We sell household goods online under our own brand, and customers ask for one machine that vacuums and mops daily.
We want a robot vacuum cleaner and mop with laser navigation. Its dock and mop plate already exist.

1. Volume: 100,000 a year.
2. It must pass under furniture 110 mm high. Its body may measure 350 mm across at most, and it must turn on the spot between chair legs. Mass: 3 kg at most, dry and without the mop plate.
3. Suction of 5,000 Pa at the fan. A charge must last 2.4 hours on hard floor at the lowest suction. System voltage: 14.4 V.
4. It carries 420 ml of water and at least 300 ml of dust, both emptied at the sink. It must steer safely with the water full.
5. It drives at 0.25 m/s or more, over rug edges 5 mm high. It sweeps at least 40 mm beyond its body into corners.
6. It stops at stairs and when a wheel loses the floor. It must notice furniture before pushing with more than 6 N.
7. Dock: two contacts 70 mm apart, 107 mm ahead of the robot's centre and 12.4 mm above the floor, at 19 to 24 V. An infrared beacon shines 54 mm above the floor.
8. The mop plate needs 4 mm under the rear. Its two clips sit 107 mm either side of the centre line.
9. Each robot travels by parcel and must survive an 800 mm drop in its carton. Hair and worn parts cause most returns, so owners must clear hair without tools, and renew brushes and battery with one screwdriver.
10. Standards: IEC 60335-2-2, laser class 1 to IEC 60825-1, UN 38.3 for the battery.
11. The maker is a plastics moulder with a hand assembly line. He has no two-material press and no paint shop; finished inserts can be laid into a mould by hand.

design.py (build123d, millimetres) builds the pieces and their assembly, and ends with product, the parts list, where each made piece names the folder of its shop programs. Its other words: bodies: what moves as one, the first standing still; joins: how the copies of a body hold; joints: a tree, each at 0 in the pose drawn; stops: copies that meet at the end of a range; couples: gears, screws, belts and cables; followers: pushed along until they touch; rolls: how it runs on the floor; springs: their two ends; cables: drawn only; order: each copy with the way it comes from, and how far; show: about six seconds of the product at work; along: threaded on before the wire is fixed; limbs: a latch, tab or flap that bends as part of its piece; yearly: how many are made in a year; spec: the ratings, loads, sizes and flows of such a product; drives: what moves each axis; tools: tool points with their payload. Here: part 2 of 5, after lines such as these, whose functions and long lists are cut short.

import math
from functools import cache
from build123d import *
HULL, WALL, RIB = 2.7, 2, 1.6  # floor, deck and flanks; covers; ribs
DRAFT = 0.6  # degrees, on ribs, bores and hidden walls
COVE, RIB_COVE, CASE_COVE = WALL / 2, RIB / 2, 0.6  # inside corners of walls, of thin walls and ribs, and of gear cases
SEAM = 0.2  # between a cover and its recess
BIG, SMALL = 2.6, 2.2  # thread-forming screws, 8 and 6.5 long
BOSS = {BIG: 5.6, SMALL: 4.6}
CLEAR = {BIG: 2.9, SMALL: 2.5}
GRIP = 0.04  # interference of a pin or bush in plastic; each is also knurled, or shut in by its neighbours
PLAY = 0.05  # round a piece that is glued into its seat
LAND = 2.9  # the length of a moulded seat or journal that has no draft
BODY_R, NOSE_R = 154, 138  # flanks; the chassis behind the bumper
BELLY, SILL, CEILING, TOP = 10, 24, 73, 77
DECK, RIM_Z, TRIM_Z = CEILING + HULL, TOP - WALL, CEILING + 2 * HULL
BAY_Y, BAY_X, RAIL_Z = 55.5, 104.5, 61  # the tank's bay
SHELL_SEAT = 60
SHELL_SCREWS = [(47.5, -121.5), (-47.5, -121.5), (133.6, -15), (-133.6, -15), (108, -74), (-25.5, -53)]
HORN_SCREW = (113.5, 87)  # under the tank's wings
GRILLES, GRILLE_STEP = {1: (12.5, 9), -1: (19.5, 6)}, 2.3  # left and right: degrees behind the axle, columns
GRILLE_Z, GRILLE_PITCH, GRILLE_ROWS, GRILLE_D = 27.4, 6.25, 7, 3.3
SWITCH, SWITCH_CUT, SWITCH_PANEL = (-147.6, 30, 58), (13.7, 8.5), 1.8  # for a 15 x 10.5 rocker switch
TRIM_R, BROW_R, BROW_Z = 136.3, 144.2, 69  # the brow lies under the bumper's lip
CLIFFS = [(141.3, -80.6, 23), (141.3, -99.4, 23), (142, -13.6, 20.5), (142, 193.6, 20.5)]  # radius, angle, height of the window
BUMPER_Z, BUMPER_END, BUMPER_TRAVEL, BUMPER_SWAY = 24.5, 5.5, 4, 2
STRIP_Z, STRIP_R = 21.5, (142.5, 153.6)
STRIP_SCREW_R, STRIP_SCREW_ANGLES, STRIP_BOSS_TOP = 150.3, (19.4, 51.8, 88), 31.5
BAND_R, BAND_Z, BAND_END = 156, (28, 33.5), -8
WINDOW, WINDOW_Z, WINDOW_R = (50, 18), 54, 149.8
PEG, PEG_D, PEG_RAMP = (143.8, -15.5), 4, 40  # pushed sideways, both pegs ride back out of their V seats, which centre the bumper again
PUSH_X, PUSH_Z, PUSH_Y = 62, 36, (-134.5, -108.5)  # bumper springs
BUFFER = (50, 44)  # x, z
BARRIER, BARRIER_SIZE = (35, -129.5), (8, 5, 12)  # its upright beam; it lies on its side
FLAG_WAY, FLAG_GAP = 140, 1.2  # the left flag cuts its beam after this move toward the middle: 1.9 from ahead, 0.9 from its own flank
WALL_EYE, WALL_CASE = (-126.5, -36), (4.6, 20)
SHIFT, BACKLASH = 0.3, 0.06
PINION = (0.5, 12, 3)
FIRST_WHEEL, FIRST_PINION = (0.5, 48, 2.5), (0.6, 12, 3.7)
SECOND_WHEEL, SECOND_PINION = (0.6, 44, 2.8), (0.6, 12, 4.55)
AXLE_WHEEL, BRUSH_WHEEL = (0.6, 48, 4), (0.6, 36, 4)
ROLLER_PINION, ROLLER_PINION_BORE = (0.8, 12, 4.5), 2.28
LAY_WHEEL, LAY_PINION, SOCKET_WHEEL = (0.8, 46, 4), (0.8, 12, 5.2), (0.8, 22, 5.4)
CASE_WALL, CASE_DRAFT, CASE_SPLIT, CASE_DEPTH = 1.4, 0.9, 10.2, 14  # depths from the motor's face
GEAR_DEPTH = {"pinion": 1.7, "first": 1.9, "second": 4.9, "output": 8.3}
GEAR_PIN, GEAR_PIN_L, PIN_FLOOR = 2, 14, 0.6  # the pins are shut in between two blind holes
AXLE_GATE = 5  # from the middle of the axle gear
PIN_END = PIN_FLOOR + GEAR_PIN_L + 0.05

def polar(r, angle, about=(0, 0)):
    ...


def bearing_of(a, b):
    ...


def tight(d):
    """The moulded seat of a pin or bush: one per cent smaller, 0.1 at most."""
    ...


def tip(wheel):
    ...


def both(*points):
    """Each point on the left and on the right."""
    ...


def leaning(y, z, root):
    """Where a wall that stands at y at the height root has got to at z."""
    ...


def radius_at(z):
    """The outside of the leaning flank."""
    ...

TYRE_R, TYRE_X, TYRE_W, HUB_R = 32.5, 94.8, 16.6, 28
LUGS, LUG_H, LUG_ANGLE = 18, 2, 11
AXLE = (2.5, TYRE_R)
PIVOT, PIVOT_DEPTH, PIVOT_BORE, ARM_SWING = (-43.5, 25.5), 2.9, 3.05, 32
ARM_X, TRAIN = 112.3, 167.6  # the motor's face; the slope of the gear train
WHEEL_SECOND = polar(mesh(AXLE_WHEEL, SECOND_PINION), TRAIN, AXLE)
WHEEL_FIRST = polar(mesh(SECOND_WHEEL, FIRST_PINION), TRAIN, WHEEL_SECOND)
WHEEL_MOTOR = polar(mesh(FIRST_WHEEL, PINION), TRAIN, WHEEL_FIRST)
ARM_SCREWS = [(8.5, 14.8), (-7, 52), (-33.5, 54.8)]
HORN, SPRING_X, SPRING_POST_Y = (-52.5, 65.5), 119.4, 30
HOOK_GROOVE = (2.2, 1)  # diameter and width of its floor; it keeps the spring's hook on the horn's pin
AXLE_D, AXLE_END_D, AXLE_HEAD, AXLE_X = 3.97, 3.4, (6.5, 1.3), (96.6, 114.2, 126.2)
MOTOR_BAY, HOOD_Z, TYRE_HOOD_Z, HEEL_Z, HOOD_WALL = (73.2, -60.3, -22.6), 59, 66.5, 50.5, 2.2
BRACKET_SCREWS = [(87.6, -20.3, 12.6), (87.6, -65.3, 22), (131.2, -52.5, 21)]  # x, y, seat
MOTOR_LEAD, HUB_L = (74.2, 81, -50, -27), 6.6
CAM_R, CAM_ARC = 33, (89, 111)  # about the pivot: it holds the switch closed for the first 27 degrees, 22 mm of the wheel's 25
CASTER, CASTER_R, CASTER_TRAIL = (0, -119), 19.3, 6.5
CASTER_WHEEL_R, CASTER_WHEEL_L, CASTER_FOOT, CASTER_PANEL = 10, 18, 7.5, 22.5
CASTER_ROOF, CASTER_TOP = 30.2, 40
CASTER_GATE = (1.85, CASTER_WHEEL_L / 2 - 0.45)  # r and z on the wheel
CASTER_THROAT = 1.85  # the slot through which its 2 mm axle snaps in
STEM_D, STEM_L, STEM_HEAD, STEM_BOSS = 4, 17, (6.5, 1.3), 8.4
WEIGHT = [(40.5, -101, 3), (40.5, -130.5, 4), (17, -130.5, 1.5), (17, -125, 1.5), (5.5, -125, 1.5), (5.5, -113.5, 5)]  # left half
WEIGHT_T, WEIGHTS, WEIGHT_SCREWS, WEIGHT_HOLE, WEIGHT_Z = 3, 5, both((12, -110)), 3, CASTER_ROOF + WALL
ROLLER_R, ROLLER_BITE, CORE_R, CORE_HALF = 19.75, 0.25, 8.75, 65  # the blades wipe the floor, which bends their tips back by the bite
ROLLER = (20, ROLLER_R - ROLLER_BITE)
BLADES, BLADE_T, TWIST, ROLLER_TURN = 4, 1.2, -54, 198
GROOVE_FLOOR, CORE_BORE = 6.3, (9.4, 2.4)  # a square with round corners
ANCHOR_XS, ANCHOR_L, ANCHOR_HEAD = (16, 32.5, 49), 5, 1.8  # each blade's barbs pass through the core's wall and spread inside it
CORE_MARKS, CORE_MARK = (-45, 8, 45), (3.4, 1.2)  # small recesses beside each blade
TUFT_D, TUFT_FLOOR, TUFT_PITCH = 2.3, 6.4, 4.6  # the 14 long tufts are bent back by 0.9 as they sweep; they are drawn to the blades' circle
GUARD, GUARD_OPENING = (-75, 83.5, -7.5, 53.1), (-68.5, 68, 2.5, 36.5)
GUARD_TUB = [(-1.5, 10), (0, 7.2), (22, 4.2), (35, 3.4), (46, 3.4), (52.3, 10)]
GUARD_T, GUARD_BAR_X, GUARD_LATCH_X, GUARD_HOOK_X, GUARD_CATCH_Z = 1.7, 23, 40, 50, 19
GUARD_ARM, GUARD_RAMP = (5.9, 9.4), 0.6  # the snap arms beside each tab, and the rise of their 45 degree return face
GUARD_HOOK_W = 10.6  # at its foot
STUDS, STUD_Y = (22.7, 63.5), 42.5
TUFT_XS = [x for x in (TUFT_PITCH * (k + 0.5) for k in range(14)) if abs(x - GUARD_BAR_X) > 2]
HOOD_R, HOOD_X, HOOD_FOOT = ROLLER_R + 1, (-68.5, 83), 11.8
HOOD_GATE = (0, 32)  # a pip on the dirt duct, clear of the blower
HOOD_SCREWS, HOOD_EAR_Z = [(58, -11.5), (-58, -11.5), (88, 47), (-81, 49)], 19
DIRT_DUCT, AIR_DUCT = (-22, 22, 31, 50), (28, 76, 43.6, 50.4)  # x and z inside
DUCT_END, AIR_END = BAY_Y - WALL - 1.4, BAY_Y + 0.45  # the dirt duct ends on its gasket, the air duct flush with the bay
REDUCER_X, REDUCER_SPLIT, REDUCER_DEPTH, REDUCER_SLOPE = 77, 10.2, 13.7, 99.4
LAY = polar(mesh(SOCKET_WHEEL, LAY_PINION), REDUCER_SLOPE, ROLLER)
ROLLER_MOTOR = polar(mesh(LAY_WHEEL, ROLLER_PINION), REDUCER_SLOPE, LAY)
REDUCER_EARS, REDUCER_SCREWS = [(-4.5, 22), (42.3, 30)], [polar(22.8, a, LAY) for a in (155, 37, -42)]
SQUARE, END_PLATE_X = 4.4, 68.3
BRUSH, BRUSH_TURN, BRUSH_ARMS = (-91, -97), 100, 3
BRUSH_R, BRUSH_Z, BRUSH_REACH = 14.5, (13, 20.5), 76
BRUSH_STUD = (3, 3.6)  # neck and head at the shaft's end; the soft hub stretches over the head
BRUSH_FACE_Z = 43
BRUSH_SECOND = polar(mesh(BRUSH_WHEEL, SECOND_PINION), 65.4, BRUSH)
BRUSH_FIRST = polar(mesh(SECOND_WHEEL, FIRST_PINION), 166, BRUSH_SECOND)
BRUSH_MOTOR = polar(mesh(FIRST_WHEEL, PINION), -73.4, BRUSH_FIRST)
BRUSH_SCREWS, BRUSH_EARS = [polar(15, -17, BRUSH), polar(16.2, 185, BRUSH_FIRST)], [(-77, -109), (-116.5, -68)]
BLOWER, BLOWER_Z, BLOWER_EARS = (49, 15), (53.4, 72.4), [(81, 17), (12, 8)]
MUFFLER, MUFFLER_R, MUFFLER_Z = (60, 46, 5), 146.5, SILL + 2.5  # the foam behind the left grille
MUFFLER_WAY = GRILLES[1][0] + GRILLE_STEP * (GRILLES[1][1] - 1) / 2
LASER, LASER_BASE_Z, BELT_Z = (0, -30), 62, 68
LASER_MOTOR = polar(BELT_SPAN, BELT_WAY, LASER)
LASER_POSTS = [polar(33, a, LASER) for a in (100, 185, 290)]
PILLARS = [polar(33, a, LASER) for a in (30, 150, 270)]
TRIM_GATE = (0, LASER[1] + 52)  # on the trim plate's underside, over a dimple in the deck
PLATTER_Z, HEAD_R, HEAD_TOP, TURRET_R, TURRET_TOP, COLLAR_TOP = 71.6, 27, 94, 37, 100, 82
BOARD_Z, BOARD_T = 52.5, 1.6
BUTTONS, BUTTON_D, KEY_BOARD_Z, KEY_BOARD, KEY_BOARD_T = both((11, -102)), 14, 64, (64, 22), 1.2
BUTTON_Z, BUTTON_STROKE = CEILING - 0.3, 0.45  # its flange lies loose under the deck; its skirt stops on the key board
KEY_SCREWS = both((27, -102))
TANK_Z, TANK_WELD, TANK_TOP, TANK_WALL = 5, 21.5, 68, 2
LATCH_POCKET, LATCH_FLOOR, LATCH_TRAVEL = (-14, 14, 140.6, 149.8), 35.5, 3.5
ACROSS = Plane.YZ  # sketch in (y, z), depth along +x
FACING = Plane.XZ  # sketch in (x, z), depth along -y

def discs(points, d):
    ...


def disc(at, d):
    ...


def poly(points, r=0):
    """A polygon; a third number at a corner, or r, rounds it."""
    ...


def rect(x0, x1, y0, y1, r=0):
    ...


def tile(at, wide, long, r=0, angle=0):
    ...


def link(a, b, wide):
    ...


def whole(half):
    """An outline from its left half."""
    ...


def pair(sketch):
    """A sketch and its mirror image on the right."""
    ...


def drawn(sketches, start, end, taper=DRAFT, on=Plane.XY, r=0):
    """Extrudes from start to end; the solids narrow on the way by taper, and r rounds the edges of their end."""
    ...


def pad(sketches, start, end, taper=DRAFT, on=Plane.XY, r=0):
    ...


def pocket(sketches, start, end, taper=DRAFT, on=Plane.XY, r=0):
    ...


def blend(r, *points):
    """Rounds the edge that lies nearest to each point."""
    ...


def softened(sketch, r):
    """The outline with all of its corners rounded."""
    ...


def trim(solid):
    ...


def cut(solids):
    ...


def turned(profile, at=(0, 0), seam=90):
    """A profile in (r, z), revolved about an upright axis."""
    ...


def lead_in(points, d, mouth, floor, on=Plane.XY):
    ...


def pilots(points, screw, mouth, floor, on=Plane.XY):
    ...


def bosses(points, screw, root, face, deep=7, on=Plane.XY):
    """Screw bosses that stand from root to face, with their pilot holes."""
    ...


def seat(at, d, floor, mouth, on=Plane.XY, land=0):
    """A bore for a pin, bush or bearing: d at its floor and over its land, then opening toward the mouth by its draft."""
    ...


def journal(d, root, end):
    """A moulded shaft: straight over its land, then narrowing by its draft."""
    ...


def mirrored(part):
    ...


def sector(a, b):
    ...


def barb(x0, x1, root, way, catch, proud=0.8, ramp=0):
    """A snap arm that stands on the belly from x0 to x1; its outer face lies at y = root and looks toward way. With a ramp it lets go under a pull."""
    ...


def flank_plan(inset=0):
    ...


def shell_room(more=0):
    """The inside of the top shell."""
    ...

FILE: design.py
def shell_bay():
    return drawn(rect(-BAY_X - 2.7, BAY_X + 2.7, BAY_Y, 200), SILL - 1, TANK_TOP + 2.5)[0]


def grille(side, d=GRILLE_D):
    """The pins that make one flank's holes."""
    first, columns = GRILLES[side]
    rows = [GRILLE_Z + k * GRILLE_PITCH for k in range(GRILLE_ROWS)]
    spots = [(*polar(radius_at(z), first + c * GRILLE_STEP), z) for c in range(columns) for z in rows]
    return [drawn(disc((y, z), d), side * (x - 4.5), side * 156, 0, ACROSS)[0] for x, y, z in spots]


def switch_recess():
    """The flat for the rocker switch and its hole."""
    x, *at = SWITCH
    return drawn(tile(at, SWITCH_CUT[0] + 3.3, SWITCH_CUT[1] + 3.9, 1.5), x, x - 9, -3, ACROSS) + drawn(tile(at, *SWITCH_CUT), x, x + 3, 0, ACROSS)


def make_top_shell(grille_d=GRILLE_D):
    with BuildPart() as shell:
        add(turned([(0, SILL), (BODY_R, SILL), (radius_at(74), 74, 2), (149.2, TOP, 2), (137.1, TOP), (136.7, DECK), (0, DECK)], seam=-90))
        trim(drawn(flank_plan(), SILL, TOP + 1)[0])
        pad(disc((0, 0), 2 * BROW_R), BROW_Z, RIM_Z)
        pad(disc((0, 0), 2 * TRIM_R + 0.6), RIM_Z, DECK, 0)
        cut(shell_room())
        cut(shell_bay())
        pad(pair(rect(BAY_X + 2.8, BAY_X + 4.4, BAY_Y - 1, 101)), RIM_Z + 0.5, RAIL_Z + 1)
        ribs = [rect(-x, x, y - 0.8, y + 0.8) for x, y in ((107.5, 62), (104, 87), (78, 112))] + pair(rect(19.2, 20.8, 62, 135)) + pair(rect(59.2, 60.8, 62, 123))
        pad(ribs, CEILING + 1, TANK_TOP + 3, 0)
        pad([rect(-104, 104, -86.8, -85.2), *pair(rect(71.2, 72.8, -112, -86))], CEILING + 1, 70, 0)
        pad(rect(-9, 9, LATCH_POCKET[3] - 0.4, LATCH_POCKET[3] + 0.8), RIM_Z - 0.5, TANK_TOP + 2.5, 0)  # the tank's latch catches here
        bosses(SHELL_SCREWS, BIG, CEILING + 1, SHELL_SEAT + WALL)
        bosses(both(HORN_SCREW), BIG, RIM_Z + 0.5, SHELL_SEAT + WALL)
        bosses(LASER_POSTS, SMALL, CEILING + 1, LASER_BASE_Z + WALL)
        bosses(KEY_SCREWS, SMALL, CEILING + 1, KEY_BOARD_Z + KEY_BOARD_T)
        pocket([disc(LASER, 2 * HEAD_R + 3), discs(PILLARS, CLEAR[BIG]), discs(BUTTONS, BUTTON_D + 0.5)], CEILING - 1, DECK + 1, 0)
        pocket(disc(TRIM_GATE, 8), DECK, DECK - 0.8, 0)
        backing = drawn(rect(-160, SWITCH[0] + SWITCH_PANEL, SWITCH[1] - 10.5, SWITCH[1] + 10.5), RIM_Z + 0.5, SWITCH[2] - 8.5)
        half = MUFFLER[0] / 2  # the exhaust foam lies on two lands, which close its sides
        lands = drawn([Rot(0, 0, MUFFLER_WAY) * rect(MUFFLER_R, 160, s * (half - 2), s * (half + 0.6)) for s in (1, -1)], RIM_Z + 0.5, MUFFLER_Z)
        room = shell_room(0.5)
        add([solid & room for solid in backing + lands])
        cut(grille(1, grille_d) + grille(-1, grille_d) + switch_recess())
    return shell.part


def collar(lift=0, r=0):
    """Section of the ring round the turret."""
    return [(0, DECK - 1), (TURRET_R + 4.5 + lift, DECK - 1), (TURRET_R + lift * 0.7, COLLAR_TOP + lift, r), (0, COLLAR_TOP + lift)]


def make_trim_plate():
    with BuildPart() as plate:
        add(turned([(0, DECK), (TRIM_R, DECK), (TRIM_R, TRIM_Z, 1.5), (0, TRIM_Z)]))
        add(turned(collar(), LASER))
        blend(COVE, (LASER[0] + TURRET_R + 2.2, LASER[1], TRIM_Z))
        cut(turned(collar(-2.4, COVE), LASER))
        pocket(disc(LASER, 100), DECK - 2, DECK, 0)
        pocket([disc(LASER, 2 * HEAD_R + 3), discs(PILLARS, BOSS[BIG] + 0.4), discs(BUTTONS, BUTTON_D + 0.5)], DECK - 1, COLLAR_TOP + 1, 0)
        pocket(link(*BUTTONS, BUTTON_D + 8), TRIM_Z - 0.4, TRIM_Z + 1, 0)
    return plate.part


def make_turret_cap():
    rim = HEAD_TOP - 1
    with BuildPart() as cap:
        add(turned([(0, TURRET_TOP - WALL), (TURRET_R - 2.1, TURRET_TOP - WALL, 0.8), (TURRET_R - WALL, rim), (TURRET_R, rim),
                    (TURRET_R - 0.2, TURRET_TOP, 2.5), (0, TURRET_TOP)], LASER))
        with BuildPart(mode=Mode.PRIVATE) as pillar:
            bosses([(0, 0)], BIG, TURRET_TOP - 1.5, DECK, 14)
        add([Pos(*p) * Rot(0, 0, bearing_of(LASER, p)) * pillar.part for p in PILLARS])
    return cap.part


def make_button():
    r, high, board = BUTTON_D / 2, TRIM_Z - BUTTON_Z + 0.2, KEY_BOARD_Z + KEY_BOARD_T - BUTTON_Z
    stem, skirt = board + 5, board + BUTTON_STROKE
    with BuildPart() as button:
        add(turned([(0, stem), (1.5, stem), (1.6, high - 1.5), (r - 1.5, high - 1.5), (r - 1.3, skirt), (r - 0.1, skirt), (r, -1.2), (r + 1.5, -1.2), (r + 1.5, 0),
                    (r, 0), (r - 0.08, high, 0.6), (0, high)]))
    return button.part


# ================================================================ bumper
def strip_screws():
    return both(*[polar(STRIP_SCREW_R, a - 90) for a in STRIP_SCREW_ANGLES])


def front_half(end=BUMPER_END):
    return drawn(rect(-170, 170, -170, end), 15, 85, 0)[0]


def bumper_room(more=0):
    r = lambda z: radius_at(z) - WALL + more
    return turned([(0, BUMPER_Z - 1), (r(BUMPER_Z - 1), BUMPER_Z - 1), (r(RIM_Z), RIM_Z + 0.15 + more, COVE + more), (0, RIM_Z + 0.15 + more)])


def wall_eye_plan():
    return tile((WALL_EYE[1], HOOD_Z + HOOD_WALL + 3.8), 22, 7.6, 2)


def make_bumper():
    low, high = BAND_Z
    with BuildPart() as bumper:
        add(turned([(141, BUMPER_Z), (BODY_R - 0.3, BUMPER_Z), (BODY_R - 0.2, (low + high) / 2), (radius_at(TOP), TOP, 1.8), (141, TOP)]))
        add(turned([(153, low - 0.4), (BAND_R - 0.1, low + 0.6), (BAND_R, (low + high) / 2), (BAND_R - 0.1, high - 0.8), (153, high + 0.4)]) & front_half(BAND_END))
        cut(bumper_room())
        trim(drawn(rect(-170, 170, -170, BUMPER_END), BUMPER_Z, TOP + 1, 0)[0])
        ends = lambda z: radius_at(z) - WALL
        cut(drawn(poly(whole([(ends(STRIP_BOSS_TOP) - 0.25, STRIP_BOSS_TOP), (ends(RIM_Z) - 0.25, RIM_Z + 0.1)])), 8, -8, -2, FACING))  # the ends open out for the mould
        frame = drawn(tile((0, WINDOW_Z), WINDOW[0] + 3.4, WINDOW[1] + 3.4, 4.5), 153, 145, 1, FACING)[0]
        add(frame & turned([(WINDOW_R, 40), (151.6, 40), (151.6, 70), (WINDOW_R, 70)]))
        pocket(tile((0, WINDOW_Z), *WINDOW, 3), 154, 144, 3, FACING)
        pocket(wall_eye_plan(), -140, -156, 0, ACROSS)
        bosses(strip_screws(), SMALL, STRIP_BOSS_TOP, BUMPER_Z, 6)
        # buffers that meet the nose, spring seats, and flags for the light barriers
        nose = Pos(0, -BUMPER_TRAVEL) * drawn(disc((0, 0), 2 * NOSE_R + 0.2), BELLY - 2, CEILING)[0]
        add([buffer - nose for buffer in drawn(pair(tile(BUFFER, 2, 10)), 143.6, 130, on=FACING)])
        pad(pair(tile((PUSH_X, PUSH_Z), 1.8, 7.6)), 138.9, -PUSH_Y[0], on=FACING)
        pad(pair(tile((PUSH_X, PUSH_Z), 1.6, 4.4)), -PUSH_Y[0], -PUSH_Y[0] - 3, 0, FACING)
        flag = drawn(tile((BARRIER[0] - 0.4, BOARD_Z + BOARD_T + BARRIER_SIZE[2] / 2), 6.4, 1.8), 147.6, 126, on=FACING)[0]
        flag -= drawn(tile(polar(10 - FLAG_GAP, FLAG_WAY, BARRIER), 20, 30, 0, FLAG_WAY), BOARD_Z, CEILING, 0)[0]
        add([flag, flag.mirror(Plane.YZ)])
    return bumper.part


def make_bumper_window():
    with BuildPart() as pane:
        add(turned([(WINDOW_R - 1.5, 40), (WINDOW_R, 40), (WINDOW_R, 70), (WINDOW_R - 1.5, 70)]))
        trim(drawn(tile((0, WINDOW_Z), WINDOW[0] + 3.6, WINDOW[1] + 3.6, 4.5), 153, 140, 0, FACING)[0])
    return pane.part


def make_bumper_strip():
    inner, outer = STRIP_R
    rib = disc((0, 0), 2 * inner + 5.4) - disc((0, 0), 2 * inner + 1)
    with BuildPart() as strip:
        add(turned([(inner, STRIP_Z), (outer, STRIP_Z, 0.8), (outer, BUMPER_Z), (inner, BUMPER_Z)]))
        pad(pair(rib & sector(-37, -25.5)) + pair(rib & sector(-6, 0)), STRIP_Z + 1, STRIP_Z - 1.4, 8)
        trim(drawn(poly(whole([(170, -170), (170, BUMPER_END), (152, BUMPER_END), (138, -5), (0, -5)])), 15, 30, 0)[0])
        front = [tile(polar(c[0] - 0.3, c[1]), 20.2, 32.5, 3, c[1]) & disc((0, 0), 302.6) for c in CLIFFS[:2]]
        side = pair(tile(polar(140.2, -14.6), 18.8, 34.4, 3, -13.6) & disc((0, 0), 301))
        ears = pair(tile((BRACKET_SCREWS[2][0], BRACKET_SCREWS[2][1] - BUMPER_TRAVEL / 2), 9.4 + 2 * BUMPER_SWAY, 9.4 + BUMPER_TRAVEL, 4.7))
        pocket([*front, *side, *ears, rect(-10, 10, -145.2, -130)], 15, 30, 0)  # round the cliff sensors and the caster
        pocket(discs(both(BRUSH), 38), STRIP_Z - 2, STRIP_Z + 1.2, 20)  # relief over the brush's hub
        pocket(discs(strip_screws(), 4.5), STRIP_Z - 1, STRIP_Z + 1.9, 0)
        pocket(discs(strip_screws(), CLEAR[SMALL]), STRIP_Z, BUMPER_Z + 1, 0)
        pad(discs(both(PEG), PEG_D), BUMPER_Z - 1, BUMPER_Z + 2.8, 0)
    return strip.part

# ================================================================ gears
def teeth(gear, shift):
    """An involute outline, 20 degrees, with a tooth on +x."""
    module, count, _ = gear
    angle, pitch = math.radians(20), module * count / 2
    base, outer, root = pitch * math.cos(angle), pitch + module * (1 + shift), pitch - module * (1.25 - shift)
    involute = lambda a: math.tan(a) - a
    half = lambda r: math.degrees((math.pi / 2 + 2 * shift * math.tan(angle) - BACKLASH / module) / count + involute(angle) - involute(math.acos(min(base / r, 1))))
    start = max(base, root)
    flank, edges = (start, (start + outer) / 2, outer), []
    for k in range(count):
        mid, after = 360 * k / count, 360 * (k + 1) / count
        up, down = [polar(r, mid - half(r)) for r in flank], [polar(r, mid + half(r)) for r in flank[::-1]]
        gap = [down[2], polar(root, mid + half(start)), polar(root, after - half(start)), polar(start, after - half(start))]
        gap = gap if root < base else gap[1:3]
        edges += [Edge.make_three_point_arc(*up), Edge.make_line(up[2], down[0]), Edge.make_three_point_arc(*down)]
        edges += [Edge.make_line(a, b) for a, b in zip(gap, gap[1:])]
    return Face(Wire(edges))


def pinion(gear, bore):
    with BuildPart() as part:
        pad(teeth(gear, SHIFT), 0, gear[2], 0)
        pocket(disc((0, 0), bore), 0, gear[2], 0)
        lead_in([(0, 0)], bore, 0, gear[2])
    return part.part


def cluster(wheel, small, pin):
    """A wheel and the next stage's pinion in one."""
    with BuildPart() as part:
        pad(teeth(wheel, -SHIFT), 0, wheel[2], 0)
        pad(teeth(small, SHIFT), wheel[2], wheel[2] + small[2], 0)
        pocket(disc((0, 0), 2 * tip(wheel) - 7 * wheel[0] - 1) - disc((0, 0), 15 * small[0] + 1), wheel[2], wheel[2] * 0.6, 0)
        pocket(disc((0, 0), pin + 0.15), 0, 12, 0)
    return part.part


def make_motor_pinion():
    """The knurl of the motor's shaft bites into its bore."""
    return pinion(PINION, 2 - GRIP)


def make_roller_pinion():
    """Pressed on while the shaft's rear end is held."""
    return pinion(ROLLER_PINION, ROLLER_PINION_BORE)


def make_first_gear():
    return cluster(FIRST_WHEEL, FIRST_PINION, GEAR_PIN)


def make_second_gear():
    return cluster(SECOND_WHEEL, SECOND_PINION, GEAR_PIN)


def make_lay_gear():
    return cluster(LAY_WHEEL, LAY_PINION, 3)


def make_axle_gear():
    hub = GEAR_DEPTH["output"] - CASE_WALL - 0.1
    with BuildPart() as gear:
        pad(teeth(AXLE_WHEEL, -SHIFT), 0, AXLE_WHEEL[2], 0)
        pad(disc((0, 0), 7.2), 0, -hub)
        pocket(disc((0, 0), 24) - disc((0, 0), 7.2), 0, 1.8, 0)
        seat((0, 0), AXLE_END_D - 0.1, AXLE_WHEEL[2], -hub, land=6)
        pocket(disc((0, 0), AXLE_D + 0.2), -hub, -hub + 0.6, 0)
    return gear.part


def make_brush_gear():
    """Its shaft runs in the bush and ends in a square and a stud, on which the brush snaps."""
    face = BRUSH_FACE_Z - GEAR_DEPTH["output"]
    shoulder, end = face - BRUSH_Z[1], face - BRUSH_Z[0] - 3.6
    web, (neck, head) = end + 1.4, [d / 2 for d in BRUSH_STUD]
    with BuildPart() as gear:
        pad(teeth(BRUSH_WHEEL, -SHIFT), 0, BRUSH_WHEEL[2], 0)
        journal(5.88, BRUSH_WHEEL[2], shoulder)
        pad(tile((0, 0), 4.2, 4.2, 0.4), shoulder, end)
        pocket(disc((0, 0), 17) - disc((0, 0), 8), 4, 2.2, 0)
        pocket(disc((0, 0), 3), 0, 12)
        add(turned([(0, end - 1), (neck, end - 1), (neck, web), (head, web + head - neck), (head, web + 0.6), (neck - 0.4, web + 1.7), (0, web + 1.7)]))
    return gear.part


def make_socket_gear():
    """Its shaft runs in the bush and takes the roller's square."""
    long = REDUCER_X + 1.6 + HOOD_X[0]
    with BuildPart() as gear:
        pad(teeth(SOCKET_WHEEL, -SHIFT), 0, SOCKET_WHEEL[2], 0)
        journal(7.88, 0, -long)
        pocket(tile((0, 0), SQUARE + 0.15, SQUARE + 0.15, 0.4), -long, -long + 7.5)
        pocket(disc((0, 0), 13) - disc((0, 0), 8.5), SOCKET_WHEEL[2], 2, 0)
        pocket(disc((0, 0), 4.6), SOCKET_WHEEL[2], -0.8)
    return gear.part


def meshed(turn, gear, at, other, there):
    """The angle at which the other gear, standing there, is in mesh."""
    way = bearing_of(at, there)
    return way + 180 + (180 - (turn - way) * gear[1]) / other[1]


def train(turn, wheel, centres):
    """Angles of the second gear, first gear and motor pinion, with the output wheel at turn."""
    second = meshed(turn, wheel, centres[0], SECOND_PINION, centres[1])
    first = meshed(second, SECOND_WHEEL, centres[1], FIRST_PINION, centres[2])
    return second, first, meshed(first, FIRST_WHEEL, centres[2], PINION, centres[3])


def motor_screws(motor, gear, half):
    return [polar(half, bearing_of(gear, motor) + a, motor) for a in (90, -90)]


def gear_room(wheels, motor, screws, more=0):
    """The outline round a train's wheels, its motor pinion and the motor's screw heads."""
    room = link(*screws, 6.2 + 2 * more) + disc(motor[0], 2 * (motor[1] + more))
    for at, wheel in wheels:
        room += disc(at, 2 * (tip(wheel) + 0.6 + more))
    return room + [link(s, wheels[-1][0], 6 + 2 * more) for s in screws]


ARM_WHEELS = [(AXLE, AXLE_WHEEL), (WHEEL_SECOND, SECOND_WHEEL), (WHEEL_FIRST, FIRST_WHEEL)]
BRUSH_WHEELS = [(BRUSH, BRUSH_WHEEL), (BRUSH_SECOND, SECOND_WHEEL), (BRUSH_FIRST, FIRST_WHEEL)]
REDUCER_WHEELS = [(ROLLER, SOCKET_WHEEL), (LAY, LAY_WHEEL)]
WHEEL_MOTOR_SCREWS = motor_screws(WHEEL_MOTOR, WHEEL_FIRST, 8.5)
BRUSH_MOTOR_SCREWS = motor_screws(BRUSH_MOTOR, BRUSH_FIRST, 8.5)
ROLLER_MOTOR_SCREWS = motor_screws(ROLLER_MOTOR, LAY, 8)
LASER_MOTOR_SCREWS = motor_screws(LASER_MOTOR, LASER, 8.5)
ARM_FACE = ACROSS.offset(ARM_X)
BRUSH_FACE = Plane.XY.offset(BRUSH_FACE_Z)
REDUCER_FACE = ACROSS.offset(-REDUCER_X)


def arm_room(more=0):
    return gear_room(ARM_WHEELS, (WHEEL_MOTOR, 4.4), WHEEL_MOTOR_SCREWS, more)


def brush_room(more=0):
    return gear_room(BRUSH_WHEELS, (BRUSH_MOTOR, 4.4), BRUSH_MOTOR_SCREWS, more)


def reducer_room(more=0):
    return gear_room(REDUCER_WHEELS, (ROLLER_MOTOR, 6.6), ROLLER_MOTOR_SCREWS, more)


# ================================================================ drive wheels
def hook_groove():
    """Round the front half of the left horn's pin, where the spring's hook bears."""
    (d, wide), (y, z), depth = HOOK_GROOVE, HORN, SPRING_X - ARM_X
    ring = turned([(d / 2, depth - wide / 2), (d / 2 + 1, depth - wide / 2 - 0.3), (d / 2 + 1, depth + wide / 2 + 0.3), (d / 2, depth + wide / 2)], HORN, 0)
    return ARM_FACE.location * (ring & drawn(rect(y - 3, y, z - 3, z + 3), 0, CASE_SPLIT, 0)[0])


@cache
def make_left_arm_case():
    root, wall = (WHEEL_MOTOR_SCREWS[1][0], WHEEL_MOTOR_SCREWS[1][1] + 2), tip(AXLE_WHEEL) + 0.5 + CASE_WALL
    with BuildPart() as case:
        pad(Sketch() + softened(arm_room(CASE_WALL), RIB_COVE) + discs(ARM_SCREWS, BOSS[SMALL] + 0.2) + link(PIVOT, WHEEL_MOTOR, 7.2), 0, CASE_SPLIT, CASE_DRAFT, ARM_FACE)
        add(ARM_FACE.location * turned([(0, 0), (26, 0), (26, 0.9), (21, 1.4), (wall, 1.4, RIB_COVE), (wall, 2.4), (0, 2.4)], AXLE))  # shields the hub's hollow
        pad([link(polar(16, a, AXLE), polar(19.4, a, AXLE), 1.2) for a in range(205, 280, 18)], 1, 6, on=ARM_FACE)
        pad(link(root, HORN, 6), 0, 2.8, 0, ARM_FACE)  # the spring's horn
        pad(disc(HORN, 3.6), 2, CASE_SPLIT, on=ARM_FACE)
        sweep_of_cam = poly([PIVOT, *[polar(2 * CAM_R, a, PIVOT) for a in CAM_ARC]]) & disc(PIVOT, 2 * CAM_R)  # the drop switch's cam
        pad(sweep_of_cam - disc(PIVOT, 2 * CAM_R - 18), 0, 2, 0, ARM_FACE)
        pad([disc(AXLE, 11.4), sweep_of_cam - disc(PIVOT, 2 * (CAM_R - RIB))], 0, -HUB_L, on=ARM_FACE)
        pad(discs([WHEEL_FIRST, WHEEL_SECOND], 4.6), 0, -0.4, 0, ARM_FACE)
        blend(CASE_COVE, (ARM_X, *polar(5.7, 0, AXLE)))
        pocket(softened(arm_room(), CASE_COVE), CASE_SPLIT, CASE_WALL, CASE_DRAFT, ARM_FACE, CASE_COVE)
        pad(disc(WHEEL_FIRST, 4.6), 1, GEAR_DEPTH["first"] - 0.1, 0, ARM_FACE)
        pad(disc(WHEEL_SECOND, 4.6), 1, GEAR_DEPTH["second"] - 0.1, on=ARM_FACE)
        blend(CASE_COVE, (ARM_X + CASE_WALL, *polar(2.3, 0, WHEEL_SECOND)), (ARM_X + 2.8, *polar(1.8, 0, HORN)))
        cut(hook_groove())
        seat(AXLE, tight(8), CASE_WALL, -HUB_L, ARM_FACE, LAND)
        pocket(disc(PIVOT, PIVOT_BORE), 0, CASE_SPLIT, 0, ARM_FACE)  # reamed, so that the arm doesn't rock
        lead_in([PIVOT], PIVOT_BORE, CASE_SPLIT, 0, ARM_FACE)
        pocket(discs([WHEEL_FIRST, WHEEL_SECOND], tight(GEAR_PIN)), PIN_FLOOR, CASE_SPLIT, 0, ARM_FACE)
        pocket([disc(WHEEL_MOTOR, 6.5), discs(WHEEL_MOTOR_SCREWS, 2.8)], -1, CASE_WALL, 0, ARM_FACE)
        pilots(ARM_SCREWS, SMALL, CASE_SPLIT, CASE_SPLIT - 6, ARM_FACE)
    return case.part


@cache
def make_left_arm_cover():
    with BuildPart() as cover:
        pad(arm_room(CASE_WALL - 0.1), CASE_SPLIT, CASE_DEPTH, on=ARM_FACE)
        pocket(discs(ARM_SCREWS, BOSS[SMALL] - 0.2), CASE_SPLIT + 1.7, CASE_DEPTH + 1, -DRAFT, ARM_FACE)
        pad(discs(ARM_SCREWS, BOSS[SMALL]), CASE_SPLIT, CASE_SPLIT + 1.7, 0, ARM_FACE)
        pocket(arm_room(), CASE_SPLIT, CASE_DEPTH - CASE_WALL, 0, ARM_FACE)
        pocket(disc(AXLE, 2 * AXLE_GATE + 3), CASE_SPLIT, CASE_DEPTH - CASE_WALL + 0.3, 0, ARM_FACE)  # the axle gear's gate runs in this relief
        pad(disc(WHEEL_FIRST, 4.6), CASE_DEPTH - 1, GEAR_DEPTH["first"] + FIRST_WHEEL[2] + FIRST_PINION[2] + 0.1, on=ARM_FACE)
        pad([disc(AXLE, 7), disc(WHEEL_SECOND, 4.6)], CASE_DEPTH - 1, CASE_DEPTH - CASE_WALL - 0.15, 0, ARM_FACE)
        pad(discs([WHEEL_FIRST, WHEEL_SECOND], 4.4), CASE_DEPTH - 0.5, PIN_END + PIN_FLOOR, 0, ARM_FACE)
        pocket(discs([WHEEL_FIRST, WHEEL_SECOND], GEAR_PIN + 0.05), PIN_END - LAND, PIN_END, 0, ARM_FACE)
        pocket(disc(WHEEL_FIRST, GEAR_PIN + 0.05), PIN_END - LAND, 7, -DRAFT, ARM_FACE)
        pocket([disc(AXLE, AXLE_END_D + 0.1), discs(ARM_SCREWS, CLEAR[SMALL])], 7, CASE_DEPTH, 0, ARM_FACE)
    return cover.part


def make_right_arm_case():
    return mirrored(make_left_arm_case())


def make_right_arm_cover():
    return mirrored(make_left_arm_cover())


def make_wheel_axle():
    (head, high), (x0, x1, x2) = AXLE_HEAD, AXLE_X
    with BuildPart() as axle:
        add(turned([(0, -high), (head / 2, -high, 0.3), (head / 2, 0), (AXLE_D / 2, 0), (AXLE_D / 2, x1 - x0 - 0.3), (AXLE_END_D / 2, x1 - x0 + 0.2),
                    (AXLE_END_D / 2, x2 - x0 - 0.3), (AXLE_END_D / 2 - 0.3, x2 - x0), (0, x2 - x0)]))
    return axle.part


@cache
def make_wheel_hub():
    """z runs outward from the tyre's inner side."""
    web, boss = AXLE_X[0] - TYRE_X, ARM_X - HUB_L - 0.1 - TYRE_X
    with BuildPart() as hub:
        add(turned([(0, web), (5, web), (6, 0), (HUB_R, 0, 0.5), (HUB_R - 0.18, TYRE_W), (HUB_R - 2.3, TYRE_W), (HUB_R - 2.5, 2.4, 0.8),
                    (7, 2.4), (6, web + 2), (4, web + 2), (3.9, boss), (0, boss)]))
        pad([Rot(0, 0, a) * rect(3.5, HUB_R - 1, -0.8, 0.8) for a in range(0, 360, 60)], 1, 7)
        pocket(disc((0, 0), 10), -1, web, 0)
        pocket(disc((0, 0), AXLE_D - GRIP), 0, boss, 0)
    return hub.part


def make_tyre():
    mid, valley = TYRE_W / 2, TYRE_R - LUG_H
    with BuildSketch() as tread:
        Circle(valley)
        with BuildSketch(mode=Mode.PRIVATE) as lug:
            with BuildLine():
                ThreePointArc(polar(TYRE_R, -LUG_ANGLE / 2), (TYRE_R, 0), polar(TYRE_R, LUG_ANGLE / 2))
                Polyline(polar(TYRE_R, LUG_ANGLE / 2), polar(valley - 0.5, LUG_ANGLE / 2 + 1.5), polar(valley - 0.5, -LUG_ANGLE / 2 - 1.5), polar(TYRE_R, -LUG_ANGLE / 2))
            make_face()
        with PolarLocations(0, LUGS):
            add(lug.sketch)
    with BuildPart() as tyre:
        pad(tread.sketch, mid, 0.2)
        pad(Rot(0, 0, 180 / LUGS) * tread.sketch, mid, TYRE_W - 0.2)
        cut(turned([(0, 0), (HUB_R, 0), (HUB_R - 0.18, TYRE_W), (0, TYRE_W)]))
    return tyre.part


# ================================================================ caster; its pieces stand about the swivel axis
def caster_section(z, inset=0):
    share = (24.5 - z) / (24.5 - CASTER_FOOT)
    return Pos(0, 4 * share, z) * disc((0, 0), 2 * (CASTER_R - 4.4 * share - inset))


def caster_mouth(more=0):
    half = CASTER_WHEEL_L / 2 + 0.6 + more
    end = 8 + more
    with BuildSketch() as mouth:
        with BuildLine():
            for s in (1, -1):
                ThreePointArc((-half, CASTER_TRAIL + s * end), (0, CASTER_TRAIL + s * (CASTER_WHEEL_R + 0.6 + more)), (half, CASTER_TRAIL + s * end))
                Line((s * half, CASTER_TRAIL - end), (s * half, CASTER_TRAIL + end))
        make_face()
        fillet(mouth.vertices(), RIB_COVE + 0.2 + more)
    return mouth.sketch


def make_caster_cup():
    roof = 2 * CASTER_WHEEL_R + 0.7
    with BuildPart() as cup:
        loft([caster_section(CASTER_FOOT), caster_section(24.5)], ruled=True)
        hollow = Solid.make_loft([caster_section(z, 1.7).wires()[0] for z in (CASTER_FOOT + 2, 25)], ruled=True)
        hollow = hollow.fillet(RIB_COVE, hollow.faces().sort_by(Axis.Z)[0].edges())
        cut(hollow - drawn(caster_mouth(1.7), CASTER_FOOT, roof + 1.6)[0] - drawn(tile((0, CASTER_TRAIL), 40, 5), CASTER_FOOT, CASTER_WHEEL_R + 3)[0])
        core = Solid.make_loft([caster_section(z, 0.4).wires()[0] for z in (CASTER_FOOT, 24.5)], ruled=True)
        cut([groove - core for x in (-3.5, 3.5) for groove in drawn(rect(x - 0.6, x + 0.6, -25, 0), CASTER_FOOT - 1, 19, 0)])  # grip grooves
        pad(disc((0, 0), STEM_BOSS), roof + 1, CASTER_ROOF - 0.1)
        blend(RIB_COVE, (0, STEM_BOSS / 2, roof + 1.6))
        pocket(caster_mouth(), CASTER_FOOT, roof, r=RIB_COVE)
        pocket(disc((0, 0), STEM_D - GRIP), CASTER_ROOF, roof + 1.6, 0)
        lead_in([(0, 0)], STEM_D - GRIP, CASTER_ROOF - 0.1, roof)
        keyhole = disc((CASTER_TRAIL, CASTER_WHEEL_R), 2) + rect(CASTER_TRAIL - CASTER_THROAT / 2, CASTER_TRAIL + CASTER_THROAT / 2, 0, CASTER_WHEEL_R)
        pocket(keyhole, -12.2, 12.2, 0, ACROSS)  # the axle snaps in
        pocket(tile((0, CASTER_TRAIL), 24.4, 3.6), CASTER_FOOT, CASTER_FOOT + 0.9, 35)
    return cup.part


def make_caster_wheel():
    half = CASTER_WHEEL_L / 2
    with BuildSketch() as section:
        with BuildLine():
            ThreePointArc((7.3, -half), (CASTER_WHEEL_R, 0), (7.3, half))
            Polyline((7.3, half), (6.3, half), (6.15, 0.8), (2.7, 0.8), (2.55, half + 0.15), (1.14, half + 0.15), (1.06, 2), (1.06, -2),
                     (1.14, -half - 0.15), (2.55, -half - 0.15), (2.7, -0.8), (6.15, -0.8), (6.3, -half), (7.3, -half))
        make_face()
    with BuildPart() as wheel:
        add(turned(section.sketch))
        pocket(rect(0.5, 3.5, -1.2, 1.2), CASTER_GATE[1], half + 1, 0)  # the gate's vestige lies sunk in the hub's end
    return wheel.part


def make_caster_stem():
    head, high = STEM_HEAD
    with BuildPart() as stem:
        add(turned([(0, high), (head / 2, high, 0.3), (head / 2, 0), (STEM_D / 2, 0), (STEM_D / 2, 0.3 - STEM_L), (STEM_D / 2 - 0.3, -STEM_L), (0, -STEM_L)]))
    return stem.part


def weight_corners():
    return WEIGHT + [(-x, y, r) for x, y, r in WEIGHT[::-1]]


def make_nose_weight():
    with BuildPart() as plate:
        pad(poly(weight_corners()) - discs(WEIGHT_SCREWS, WEIGHT_HOLE), 0, WEIGHT_T, 0)
    return plate.part


# ================================================================ main roller; its own pieces lie along x
def twist_at(x):
    """The angle of a row from its mean, in the V."""
    return TWIST * (abs(x) / CORE_HALF - 0.5)


def root_at(x):
    """How far a blade's foot stands beside its mean plane."""
    return CORE_R * math.sin(math.radians(TWIST / 2)) * (2 * abs(x) / CORE_HALF - 1)


def row(angle):
    """Turns +z about the roller's axis toward +y."""
    return Rot(-angle, 0, 0)


def tuft_places():
    return [row(360 * (k + 0.5) / BLADES + twist_at(x)) * Pos(s * x, 0, TUFT_FLOOR) for k in range(BLADES) for x in TUFT_XS for s in (1, -1)]


def core_bore(more=0):
    return tile((0, 0), CORE_BORE[0] + 2 * more, CORE_BORE[0] + 2 * more, CORE_BORE[1] + more)


def core_rooms(more=0):
    return [drawn(core_bore(more), s * CORE_HALF, s, 0.52, ACROSS)[0] for s in (1, -1)]


def on_groove(x):
    """A place on the middle line of a blade's groove, turned along it."""
    return Pos(x, root_at(x)) * Rot(0, 0, math.copysign(1, x) * bearing_of((0, root_at(0)), (CORE_HALF, root_at(CORE_HALF))))


def anchor_windows():
    return drawn([on_groove(s * x) * tile((0, 0), ANCHOR_L + SEAM, BLADE_T) for x in ANCHOR_XS for s in (1, -1)], 3, CORE_R + 1, -DRAFT)


def moulded_core():
    half = (BLADE_T - 0.2) / 2
    vee = lambda side: [(x, root_at(x) + side * half) for x in (-CORE_HALF - 1, 0, CORE_HALF + 1)]
    with BuildPart() as core:
        pad(disc((0, 0), 2 * CORE_R), -CORE_HALF, CORE_HALF, 0, ACROSS)
        cut(core_rooms())
        rooms = drawn(poly(vee(1) + vee(-1)[::-1]), GROOVE_FLOOR, CORE_R + 1, 0) + anchor_windows()
        rooms += drawn([on_groove(x) * tile((0, -BLADE_T + 0.2), *CORE_MARK) for x in CORE_MARKS], GROOVE_FLOOR + 0.6, CORE_R + 1, 0)
        for k in range(BLADES):
            cut([row(360 * k / BLADES) * room for room in rooms])
    return core.part


def make_roller_core():
    hole = turned([(0, -0.3 * TUFT_D), (TUFT_D / 2, 0), (TUFT_D / 2, 4), (0, 4)])
    with BuildPart() as core:
        add(moulded_core())
        cut([place * hole for place in tuft_places()])
    return core.part


def blade_line(x):
    """Foot, root and tip of a blade's section, in (y, z)."""
    y = root_at(x)
    return (y, GROOVE_FLOOR), (y, math.sqrt(CORE_R ** 2 - y * y) + 0.5), polar(ROLLER_R, 90 - twist_at(x))


def make_roller_blade():
    def section(x):
        (y, foot), (_, root), (ty, tz) = blade_line(x)
        t, (dy, dz) = BLADE_T / 2, polar(0.45, -twist_at(x))
        return ACROSS.offset(x).location * poly([(y - t, foot), (y + t, foot), (y + t, root), (ty + dy, tz + dz), (ty - dy, tz - dz), (y - t, root)])
    with BuildPart() as blade:
        loft([section(CORE_HALF * k / 4) for k in range(5)])
        pocket(disc((0, 0), 60) - disc((0, 0), 25), GUARD_BAR_X - 2, GUARD_BAR_X + 2, 0, ACROSS)  # passes the guard's bar
        neck, barb_z = (BLADE_T - 0.1) / 2, CORE_BORE[0] / 2
        head = poly(whole([(0.3, barb_z - 2.9), (ANCHOR_HEAD / 2, barb_z - 1.2), (ANCHOR_HEAD / 2, barb_z)]))
        for x in ANCHOR_XS:
            pad(on_groove(x) * tile((0, 0), ANCHOR_L, 2 * neck), barb_z - 1.5, GROOVE_FLOOR + 0.3, 0)
            add(on_groove(x) * drawn(head, -ANCHOR_L / 2, ANCHOR_L / 2, 0, ACROSS)[0] & core_rooms(-PLAY)[0])
        mirror(about=Plane.YZ)
    return blade.part


def end_cap():
    """Its flange's inner face lies on z = 0, and its plug points to -z."""
    add(turned([(0, 0), (10.5, 0), (10.5, 2.5, 0.6), (0, 2.5)]))
    pad(core_bore(-PLAY), 0, -8, 0.52)


def make_drive_cap():
    with BuildPart() as cap:
        end_cap()
        pad(tile((0, 0), SQUARE, SQUARE, 0.5), 2.5, 9.5)
        pocket(disc((0, 0), 6), -8, 0)
    return cap.part


def make_idle_cap():
    with BuildPart() as cap:
        end_cap()
        pocket(disc((0, 0), 4 - GRIP), 2.5, -4.5, 0)
        pocket(disc((0, 0), 6), -8, -6, 0)
    return cap.part


def hood_section(more=0, foot=HOOD_FOOT):
    """The inside of the roller's hood in (y, z)."""
    (y, z), r, flare = ROLLER, HOOD_R + more, math.radians(1.5)
    side, low = polar(r, 1.5), r / math.cos(flare) + (z - foot) * math.tan(flare)
    with BuildSketch() as section:
        with BuildLine():
            ThreePointArc((y + side[0], z + side[1]), (y, z + r), (y - side[0], z + side[1]))
            Polyline((y - side[0], z + side[1]), (y - low, foot), (y + low, foot), (y + side[0], z + side[1]))
        make_face()
    return section.sketch


def hood_body(x0, x1, more=0, foot=HOOD_FOOT):
    return drawn(hood_section(more, foot), x0, x1, 0, ACROSS)[0] & drawn(rect(x0, x1, -10, 50), HOOD_FOOT, 50)[0]


def make_bearing_block():
    with BuildPart() as block:
        pad(hood_section(-0.15, HOOD_FOOT + 0.1), END_PLATE_X, END_PLATE_X + WALL, 0, ACROSS)
        pad(disc(ROLLER, 11.6), END_PLATE_X + 1, END_PLATE_X + 6, on=ACROSS)
        pocket(disc(ROLLER, 8 - GRIP), END_PLATE_X, END_PLATE_X + 4, 0, ACROSS)
        pocket(disc(ROLLER, 5), END_PLATE_X, END_PLATE_X + 4.6, 0, ACROSS)  # blind: it shuts the roller's pin in
    return block.part


def ear_plans():
    """The arms by which the housing is screwed down; the rear right one goes round the reducer."""
    *front, left, right = HOOD_SCREWS
    elbow = (HOOD_X[0] + 2, right[1])
    return [*[link((x, -1), (x, y), 7) for x, y in front], link((HOOD_X[1], 38), left, 7), link((elbow[0], 41), elbow, 6.6) + link(elbow, right, 6.6)]


def make_roller_housing():
    (x0, x1), (d0, d1, low, high) = HOOD_X, DIRT_DUCT
    with BuildPart() as housing:
        add(hood_body(x0 - 1.7, x1 + 1.7, 1.7))
        pad(poly([(-7.5, HOOD_FOOT), (45.3, HOOD_FOOT), (45, 33), (20, 41), (-7.3, 25)]), x0 - 1.7, x0 + 0.1, 0, ACROSS)  # carries the reducer
        bosses(REDUCER_EARS, BIG, x0 - 1, -REDUCER_X, 6.9, ACROSS)
        pad(rect(d0 - 1.9, d1 + 1.9, ROLLER[0] - 1, DUCT_END + 1), low - 1.8, high + 1.8)
        blend(RIB_COVE, (0, ROLLER[0] + HOOD_R, low - 1.8), (0, ROLLER[0] - 1, ROLLER[1] + HOOD_R + 1.7), *both((d1 + 1.8, *polar(HOOD_R + 1.7, 60, ROLLER))))
        pad(disc(HOOD_GATE, 4), high + 1, BLOWER_Z[0], 10)
        pocket(poly([(leaning(DUCT_END, z, BELLY - 2), z) for z in (low - 3, high + 3)] + [(BAY_Y, high + 3), (BAY_Y, low - 3)]), d0 - 3, d1 + 3, 0, ACROSS)
        pad(ear_plans(), HOOD_EAR_Z, HOOD_EAR_Z + WALL, 0)
        pad([rect(x - 0.8, x + 0.8, 6, 34) for x in (36, 62)], 30, AIR_DUCT[2] - RIB - 0.1)  # saddles of the blower duct
        bosses(BLOWER_EARS, BIG, 34, BLOWER_Z[0])
        cut(hood_body(x0, x1))
        blend(RIB_COVE, *[(x, ROLLER[0], ROLLER[1] + HOOD_R) for x in HOOD_X])
        pocket(rect(*DIRT_DUCT, 3), -DUCT_END - 0.6, -ROLLER[0] - 1, on=FACING, r=RIB_COVE)
        pocket(disc(ROLLER, 8.8), x0 - 2, x0 + 1, 0, ACROSS)
        pocket(discs(HOOD_SCREWS, CLEAR[BIG]), HOOD_EAR_Z - 1, HOOD_EAR_Z + 3, 0)
    return housing.part


def make_reducer_case():
    with BuildPart() as case:
        pad(reducer_room(CASE_WALL) + discs(REDUCER_SCREWS, BOSS[SMALL] + 0.2), 0, -REDUCER_SPLIT, CASE_DRAFT, REDUCER_FACE)
        pad([link(ear, LAY, 6.4) for ear in REDUCER_EARS], 0, -WALL, CASE_DRAFT, REDUCER_FACE)
        pad([disc(ROLLER, 14.7)], 0, 6.6, on=REDUCER_FACE)
        pad(disc(LAY, 6.2), 0, 3.4, on=REDUCER_FACE)
        blend(CASE_COVE, (-REDUCER_X, *polar(7.4, -90, ROLLER)), (-REDUCER_X, *polar(3.1, 90, LAY)))
        pocket(softened(reducer_room(), CASE_COVE), -REDUCER_SPLIT, -1.5, CASE_DRAFT, REDUCER_FACE, CASE_COVE)
        pad(disc(LAY, 5.6), -1, -1.9, 0, REDUCER_FACE)
        seat(ROLLER, tight(12), -1.5, 6.6, REDUCER_FACE, LAND)
        pocket(disc(LAY, tight(3)), 2.5, -2, 0, REDUCER_FACE)
        pocket([disc(ROLLER_MOTOR, 10.1), discs(ROLLER_MOTOR_SCREWS, 2.8), discs(REDUCER_EARS, CLEAR[BIG])], 7, -2, 0, REDUCER_FACE)
        pilots(REDUCER_SCREWS, SMALL, -REDUCER_SPLIT, 6 - REDUCER_SPLIT, REDUCER_FACE)
    return case.part


def make_reducer_cover():
    with BuildPart() as cover:
        pad(reducer_room(CASE_WALL - 0.1), -REDUCER_SPLIT, -REDUCER_DEPTH, on=REDUCER_FACE)
        pocket(discs(REDUCER_SCREWS, BOSS[SMALL] - 0.2), -REDUCER_DEPTH - 1, -REDUCER_SPLIT - 1.7, 0, REDUCER_FACE)
        pad(discs(REDUCER_SCREWS, BOSS[SMALL]), -REDUCER_SPLIT, -REDUCER_SPLIT - 1.7, 0, REDUCER_FACE)
        pocket(reducer_room(), -REDUCER_SPLIT, CASE_WALL - REDUCER_DEPTH, 0, REDUCER_FACE)
        pad(disc(LAY, 7), 1 - REDUCER_DEPTH, -2.1 - LAY_WHEEL[2] - LAY_PINION[2], 0, REDUCER_FACE)
        pocket([disc(LAY, 3.05), discs(REDUCER_SCREWS, CLEAR[SMALL])], -9, -REDUCER_DEPTH, 0, REDUCER_FACE)
    return cover.part


def guard_tub(inset=0):
    """The part of the guard that hangs toward the floor."""
    (y0, z0), *middle, (y1, z1) = GUARD_TUB
    side = poly([(y0 + inset, z0 + inset), *[(y + inset * (0.6 if y < 10 else -0.4 if y > 40 else 0), z + inset) for y, z in middle],
                 (y1 - inset * 0.6, z1 + inset), (y1 - inset * 0.6, BELLY + 1 + inset), (y0 + inset, BELLY + 1 + inset)])
    return drawn(side, -80, 80, 0, ACROSS)[0] & drawn(rect(-73.5 + inset, 73.5 - inset, -20, 70), BELLY + 3, 0, 6)[0]

def make_guard():
    x0, x1, y0, y1 = GUARD
    top = BELLY + GUARD_T
    with BuildPart() as guard:
        pad(rect(*GUARD, 1), BELLY, top, 0)
        add(guard_tub())
        blend(RIB_COVE, (0, GUARD_TUB[0][0], BELLY), (0, GUARD_TUB[-1][0], BELLY), *both((73.2, ROLLER[0], BELLY)))
        hollow = guard_tub(GUARD_T)
        cut(hollow.fillet(RIB_COVE, [e for e in hollow.edges() if e.center().Z < top]))
        bars = pair(rect(GUARD_BAR_X - 1, GUARD_BAR_X + 1, -5, 45))
        pocket(rect(*GUARD_OPENING) - bars, 0, top + 1, 0)
        for x in (GUARD_LATCH_X, -GUARD_LATCH_X):
            for s in (1, -1):
                barb(x + s * GUARD_ARM[0], x + s * GUARD_ARM[1], y0, -1, GUARD_CATCH_Z, 0.7, GUARD_RAMP)
            pad(rect(x - 4.9, x + 4.9, y0 + 0.05, y0 + 1.3), BELLY + 0.5, GUARD_CATCH_Z - 2)
            pad(poly([(y0 + 0.5, BELLY), (y0 - 4, BELLY), (y0 - 8, BELLY + 2.2), (y0 - 8, BELLY + 3.8), (y0 - 3.5, BELLY + 1.7), (y0 + 0.5, BELLY + 1.7)]), x - 5.3, x + 5.3, 0, ACROSS)
        for x in (GUARD_HOOK_X, -GUARD_HOOK_X):
            barb(x - GUARD_HOOK_W / 2, x + GUARD_HOOK_W / 2, y1, 1, GUARD_CATCH_Z, 1.1)
        for y in (8, 32):  # they hold the bearing block up and in
            pad(rect(END_PLATE_X + 0.2, 72.6, y - 1, y + 1), 7.3 if y < 20 else 4.6, HOOD_FOOT)
            pad(rect(END_PLATE_X + WALL + 0.1, 72.4, y - 0.9, y + 0.9), HOOD_FOOT, HOOD_FOOT + 3, 0)
        studs = both(*[(x, STUD_Y) for x in STUDS])
        pocket(discs(studs, 3), 0, 8, 0)
        pocket(discs(studs, 5), 2, GUARD_TUB[3][1] + 0.6, 0)
        pocket(pair(rect(GUARD_HOOK_X - 6, GUARD_HOOK_X + 6, 41, 44.5)), 2, GUARD_TUB[3][1] + 0.4, 0)
    return guard.part


def make_scraper_lip():
    floor, edge = GUARD_TUB[3][1] + GUARD_T, GUARD_OPENING[3]
    with BuildPart() as lip:
        pad(rect(-67.5, 67.5, edge - 1, 45), floor, floor + 1.2, 0)
        pad(rect(-67.5, 67.5, ROLLER[0] + HOOD_R + 0.2, ROLLER[0] + HOOD_R + 1.8), floor + 1, HOOD_FOOT)  # seals against the hood
        pad(rect(-67.5, 67.5, edge - 1, edge - 0.05) - pair(rect(GUARD_BAR_X - 1.5, GUARD_BAR_X + 1.5, 30, 40)), floor + 0.5, 0.1)  # skims the floor
        pad(discs(both(*[(x, STUD_Y) for x in STUDS]), 3.2), floor + 0.5, GUARD_TUB[3][1] + 0.1, 0)
    return lip.part


# ================================================================ side brush; hub and tufts stand about its axis
ARM_LINE = [(9, 17), (20, 13.6), (29.6, 6.6)]  # r, z along the middle of an arm
TUFT_ROOT, TUFT_SLOPE, TUFT_SECTION = (25.4, 10.1), 40, (3.4, 1.8)
TUFT_BEND = 20  # where the floor bends the bristles


def make_brush_tuft():
    """Straight when free; drawn as the floor bends it."""
    wide, high = TUFT_SECTION
    level = high / 2 + 0.05
    knee = TUFT_ROOT[0] + (TUFT_ROOT[1] - level) / math.tan(math.radians(TUFT_SLOPE))
    with BuildPart() as tuft:
        with BuildLine(FACING) as middle:
            FilletPolyline(TUFT_ROOT, (knee, level), (BRUSH_REACH, level), radius=TUFT_BEND)
        with BuildSketch(Plane((BRUSH_REACH, 0, level), x_dir=(0, 1, 0), z_dir=(1, 0, 0))):
            Rectangle(wide, high)
        sweep(path=middle.wire())
    return tuft.part


def make_brush_hub():
    low, high = BRUSH_Z
    with BuildSketch() as dome:
        with BuildLine():
            ThreePointArc((5.5, low), (11.3, low + 2.3), (BRUSH_R, high))
            Polyline((BRUSH_R, high), (BRUSH_R - 1.7, high))
            ThreePointArc((BRUSH_R - 1.7, high), (10.3, low + 3.8), (5.6, low + 2))
            Polyline((5.6, low + 2), (5.4, high), (0, high), (0, low), (5.5, low))
        make_face()
    (r0, z0), (r1, z1), (r2, z2) = ARM_LINE
    with BuildSketch() as arm:
        with BuildLine():
            ThreePointArc((r0 + 2, z0 + 2), (r1 + 1.1, z1 + 2), (r2 + 1.2, z2 + 1.4))
            Line((r2 + 1.2, z2 + 1.4), (r2 - 1.2, z2 - 1.4))
            ThreePointArc((r2 - 1.2, z2 - 1.4), (r1 - 1.1, z1 - 2), (r0, z0 - 2.4))
            Line((r0, z0 - 2.4), (r0 + 2, z0 + 2))
        make_face()
    with BuildPart() as hub:
        add(turned(dome.sketch, seam=30))
        for k in range(BRUSH_ARMS):
            turn = Rot(0, 0, 360 * k / BRUSH_ARMS)
            add(turn * drawn(arm.sketch, -3, 3, 0, FACING)[0])
            add(turn * drawn(Rot(0, 0, 180 / BRUSH_ARMS) * rect(12.9, 15.8, -2.2, 2.2), high, high - 2.8, 0)[0])
        cut([Rot(0, 0, 360 * k / BRUSH_ARMS) * make_brush_tuft() for k in range(BRUSH_ARMS)])
        pocket(tile((0, 0), 4.3, 4.3, 0.3), high, low + 3.6)
        pocket(disc((0, 0), 7.4), low - 1, low + 2.2, 0)
        pocket(disc((0, 0), BRUSH_STUD[0] + 2 * PLAY), low, high, 0)
    return hub.part


def make_brush_case():
    with BuildPart() as case:
        pad(brush_room(CASE_WALL) + discs(BRUSH_SCREWS, BOSS[SMALL] + 0.2), 0, -CASE_SPLIT, on=BRUSH_FACE)
        pocket(softened(brush_room(), CASE_COVE), -CASE_SPLIT, -CASE_WALL, on=BRUSH_FACE, r=CASE_COVE)
        pad(disc(BRUSH_FIRST, 4.6), -1, 0.1 - GEAR_DEPTH["first"], 0, BRUSH_FACE)
        pad(disc(BRUSH_SECOND, 4.6), -1, 0.1 - GEAR_DEPTH["second"], on=BRUSH_FACE)
        pocket([discs([BRUSH_FIRST, BRUSH_SECOND], tight(GEAR_PIN))], -PIN_FLOOR, -CASE_SPLIT, 0, BRUSH_FACE)
        pocket([disc(BRUSH_MOTOR, 6.1), discs(BRUSH_MOTOR_SCREWS, 2.2)], 1, -CASE_WALL, 0, BRUSH_FACE)
        pilots(BRUSH_SCREWS, SMALL, -CASE_SPLIT, 6 - CASE_SPLIT, BRUSH_FACE)
    return case.part


def make_brush_base():
    with BuildPart() as base:
        pad(brush_room(CASE_WALL - 0.1), -CASE_SPLIT, -CASE_DEPTH, CASE_DRAFT, BRUSH_FACE)
        pocket(discs(BRUSH_SCREWS, BOSS[SMALL] - 0.1), -CASE_DEPTH - 1, -CASE_SPLIT - 1.8, CASE_DRAFT, BRUSH_FACE)
        pad([discs(BRUSH_SCREWS, BOSS[SMALL]), link(BRUSH_EARS[0], BRUSH, 6), link(BRUSH_EARS[1], BRUSH_FIRST, 6)], -CASE_SPLIT, -CASE_SPLIT - 1.8, CASE_DRAFT, BRUSH_FACE)
        pocket(brush_room(), -CASE_SPLIT, CASE_WALL - CASE_DEPTH, 0, BRUSH_FACE)
        pad(disc(BRUSH_FIRST, 4.6), 1 - CASE_DEPTH, -GEAR_DEPTH["first"] - FIRST_WHEEL[2] - FIRST_PINION[2] - 0.1, on=BRUSH_FACE)
        pad(disc(BRUSH_SECOND, 4.6), 1 - CASE_DEPTH, CASE_WALL - CASE_DEPTH + 0.15, 0, BRUSH_FACE)
        pad(disc(BRUSH, 13.3), 1 - CASE_DEPTH, -18.4, on=BRUSH_FACE)
        seat(BRUSH, tight(10), CASE_WALL - CASE_DEPTH, -18.4, BRUSH_FACE, LAND)
        pad(discs([BRUSH_FIRST, BRUSH_SECOND], 4.4), 0.5 - CASE_DEPTH, -PIN_END - PIN_FLOOR, 0, BRUSH_FACE)
        pocket(discs([BRUSH_FIRST, BRUSH_SECOND], GEAR_PIN + 0.05), -7, -PIN_END, 0, BRUSH_FACE)
        pocket(discs(BRUSH_SCREWS + BRUSH_EARS, CLEAR[SMALL]), -7, -19, 0, BRUSH_FACE)
    return base.part


# ================================================================ air ducts
def duct_room():
    x0, x1, low, high = AIR_DUCT
    front = BLOWER[1] - 17
    with BuildPart() as room:
        pad(rect(x0, x1, low, high), -AIR_END - 0.1, -front, 0.52, FACING)
        blend(12.4, *[(x, front, (low + high) / 2) for x in (x0, x1)])
        blend(RIB_COVE, *[((x0 + x1) / 2, front, z) for z in (low, high)])
    return room.part
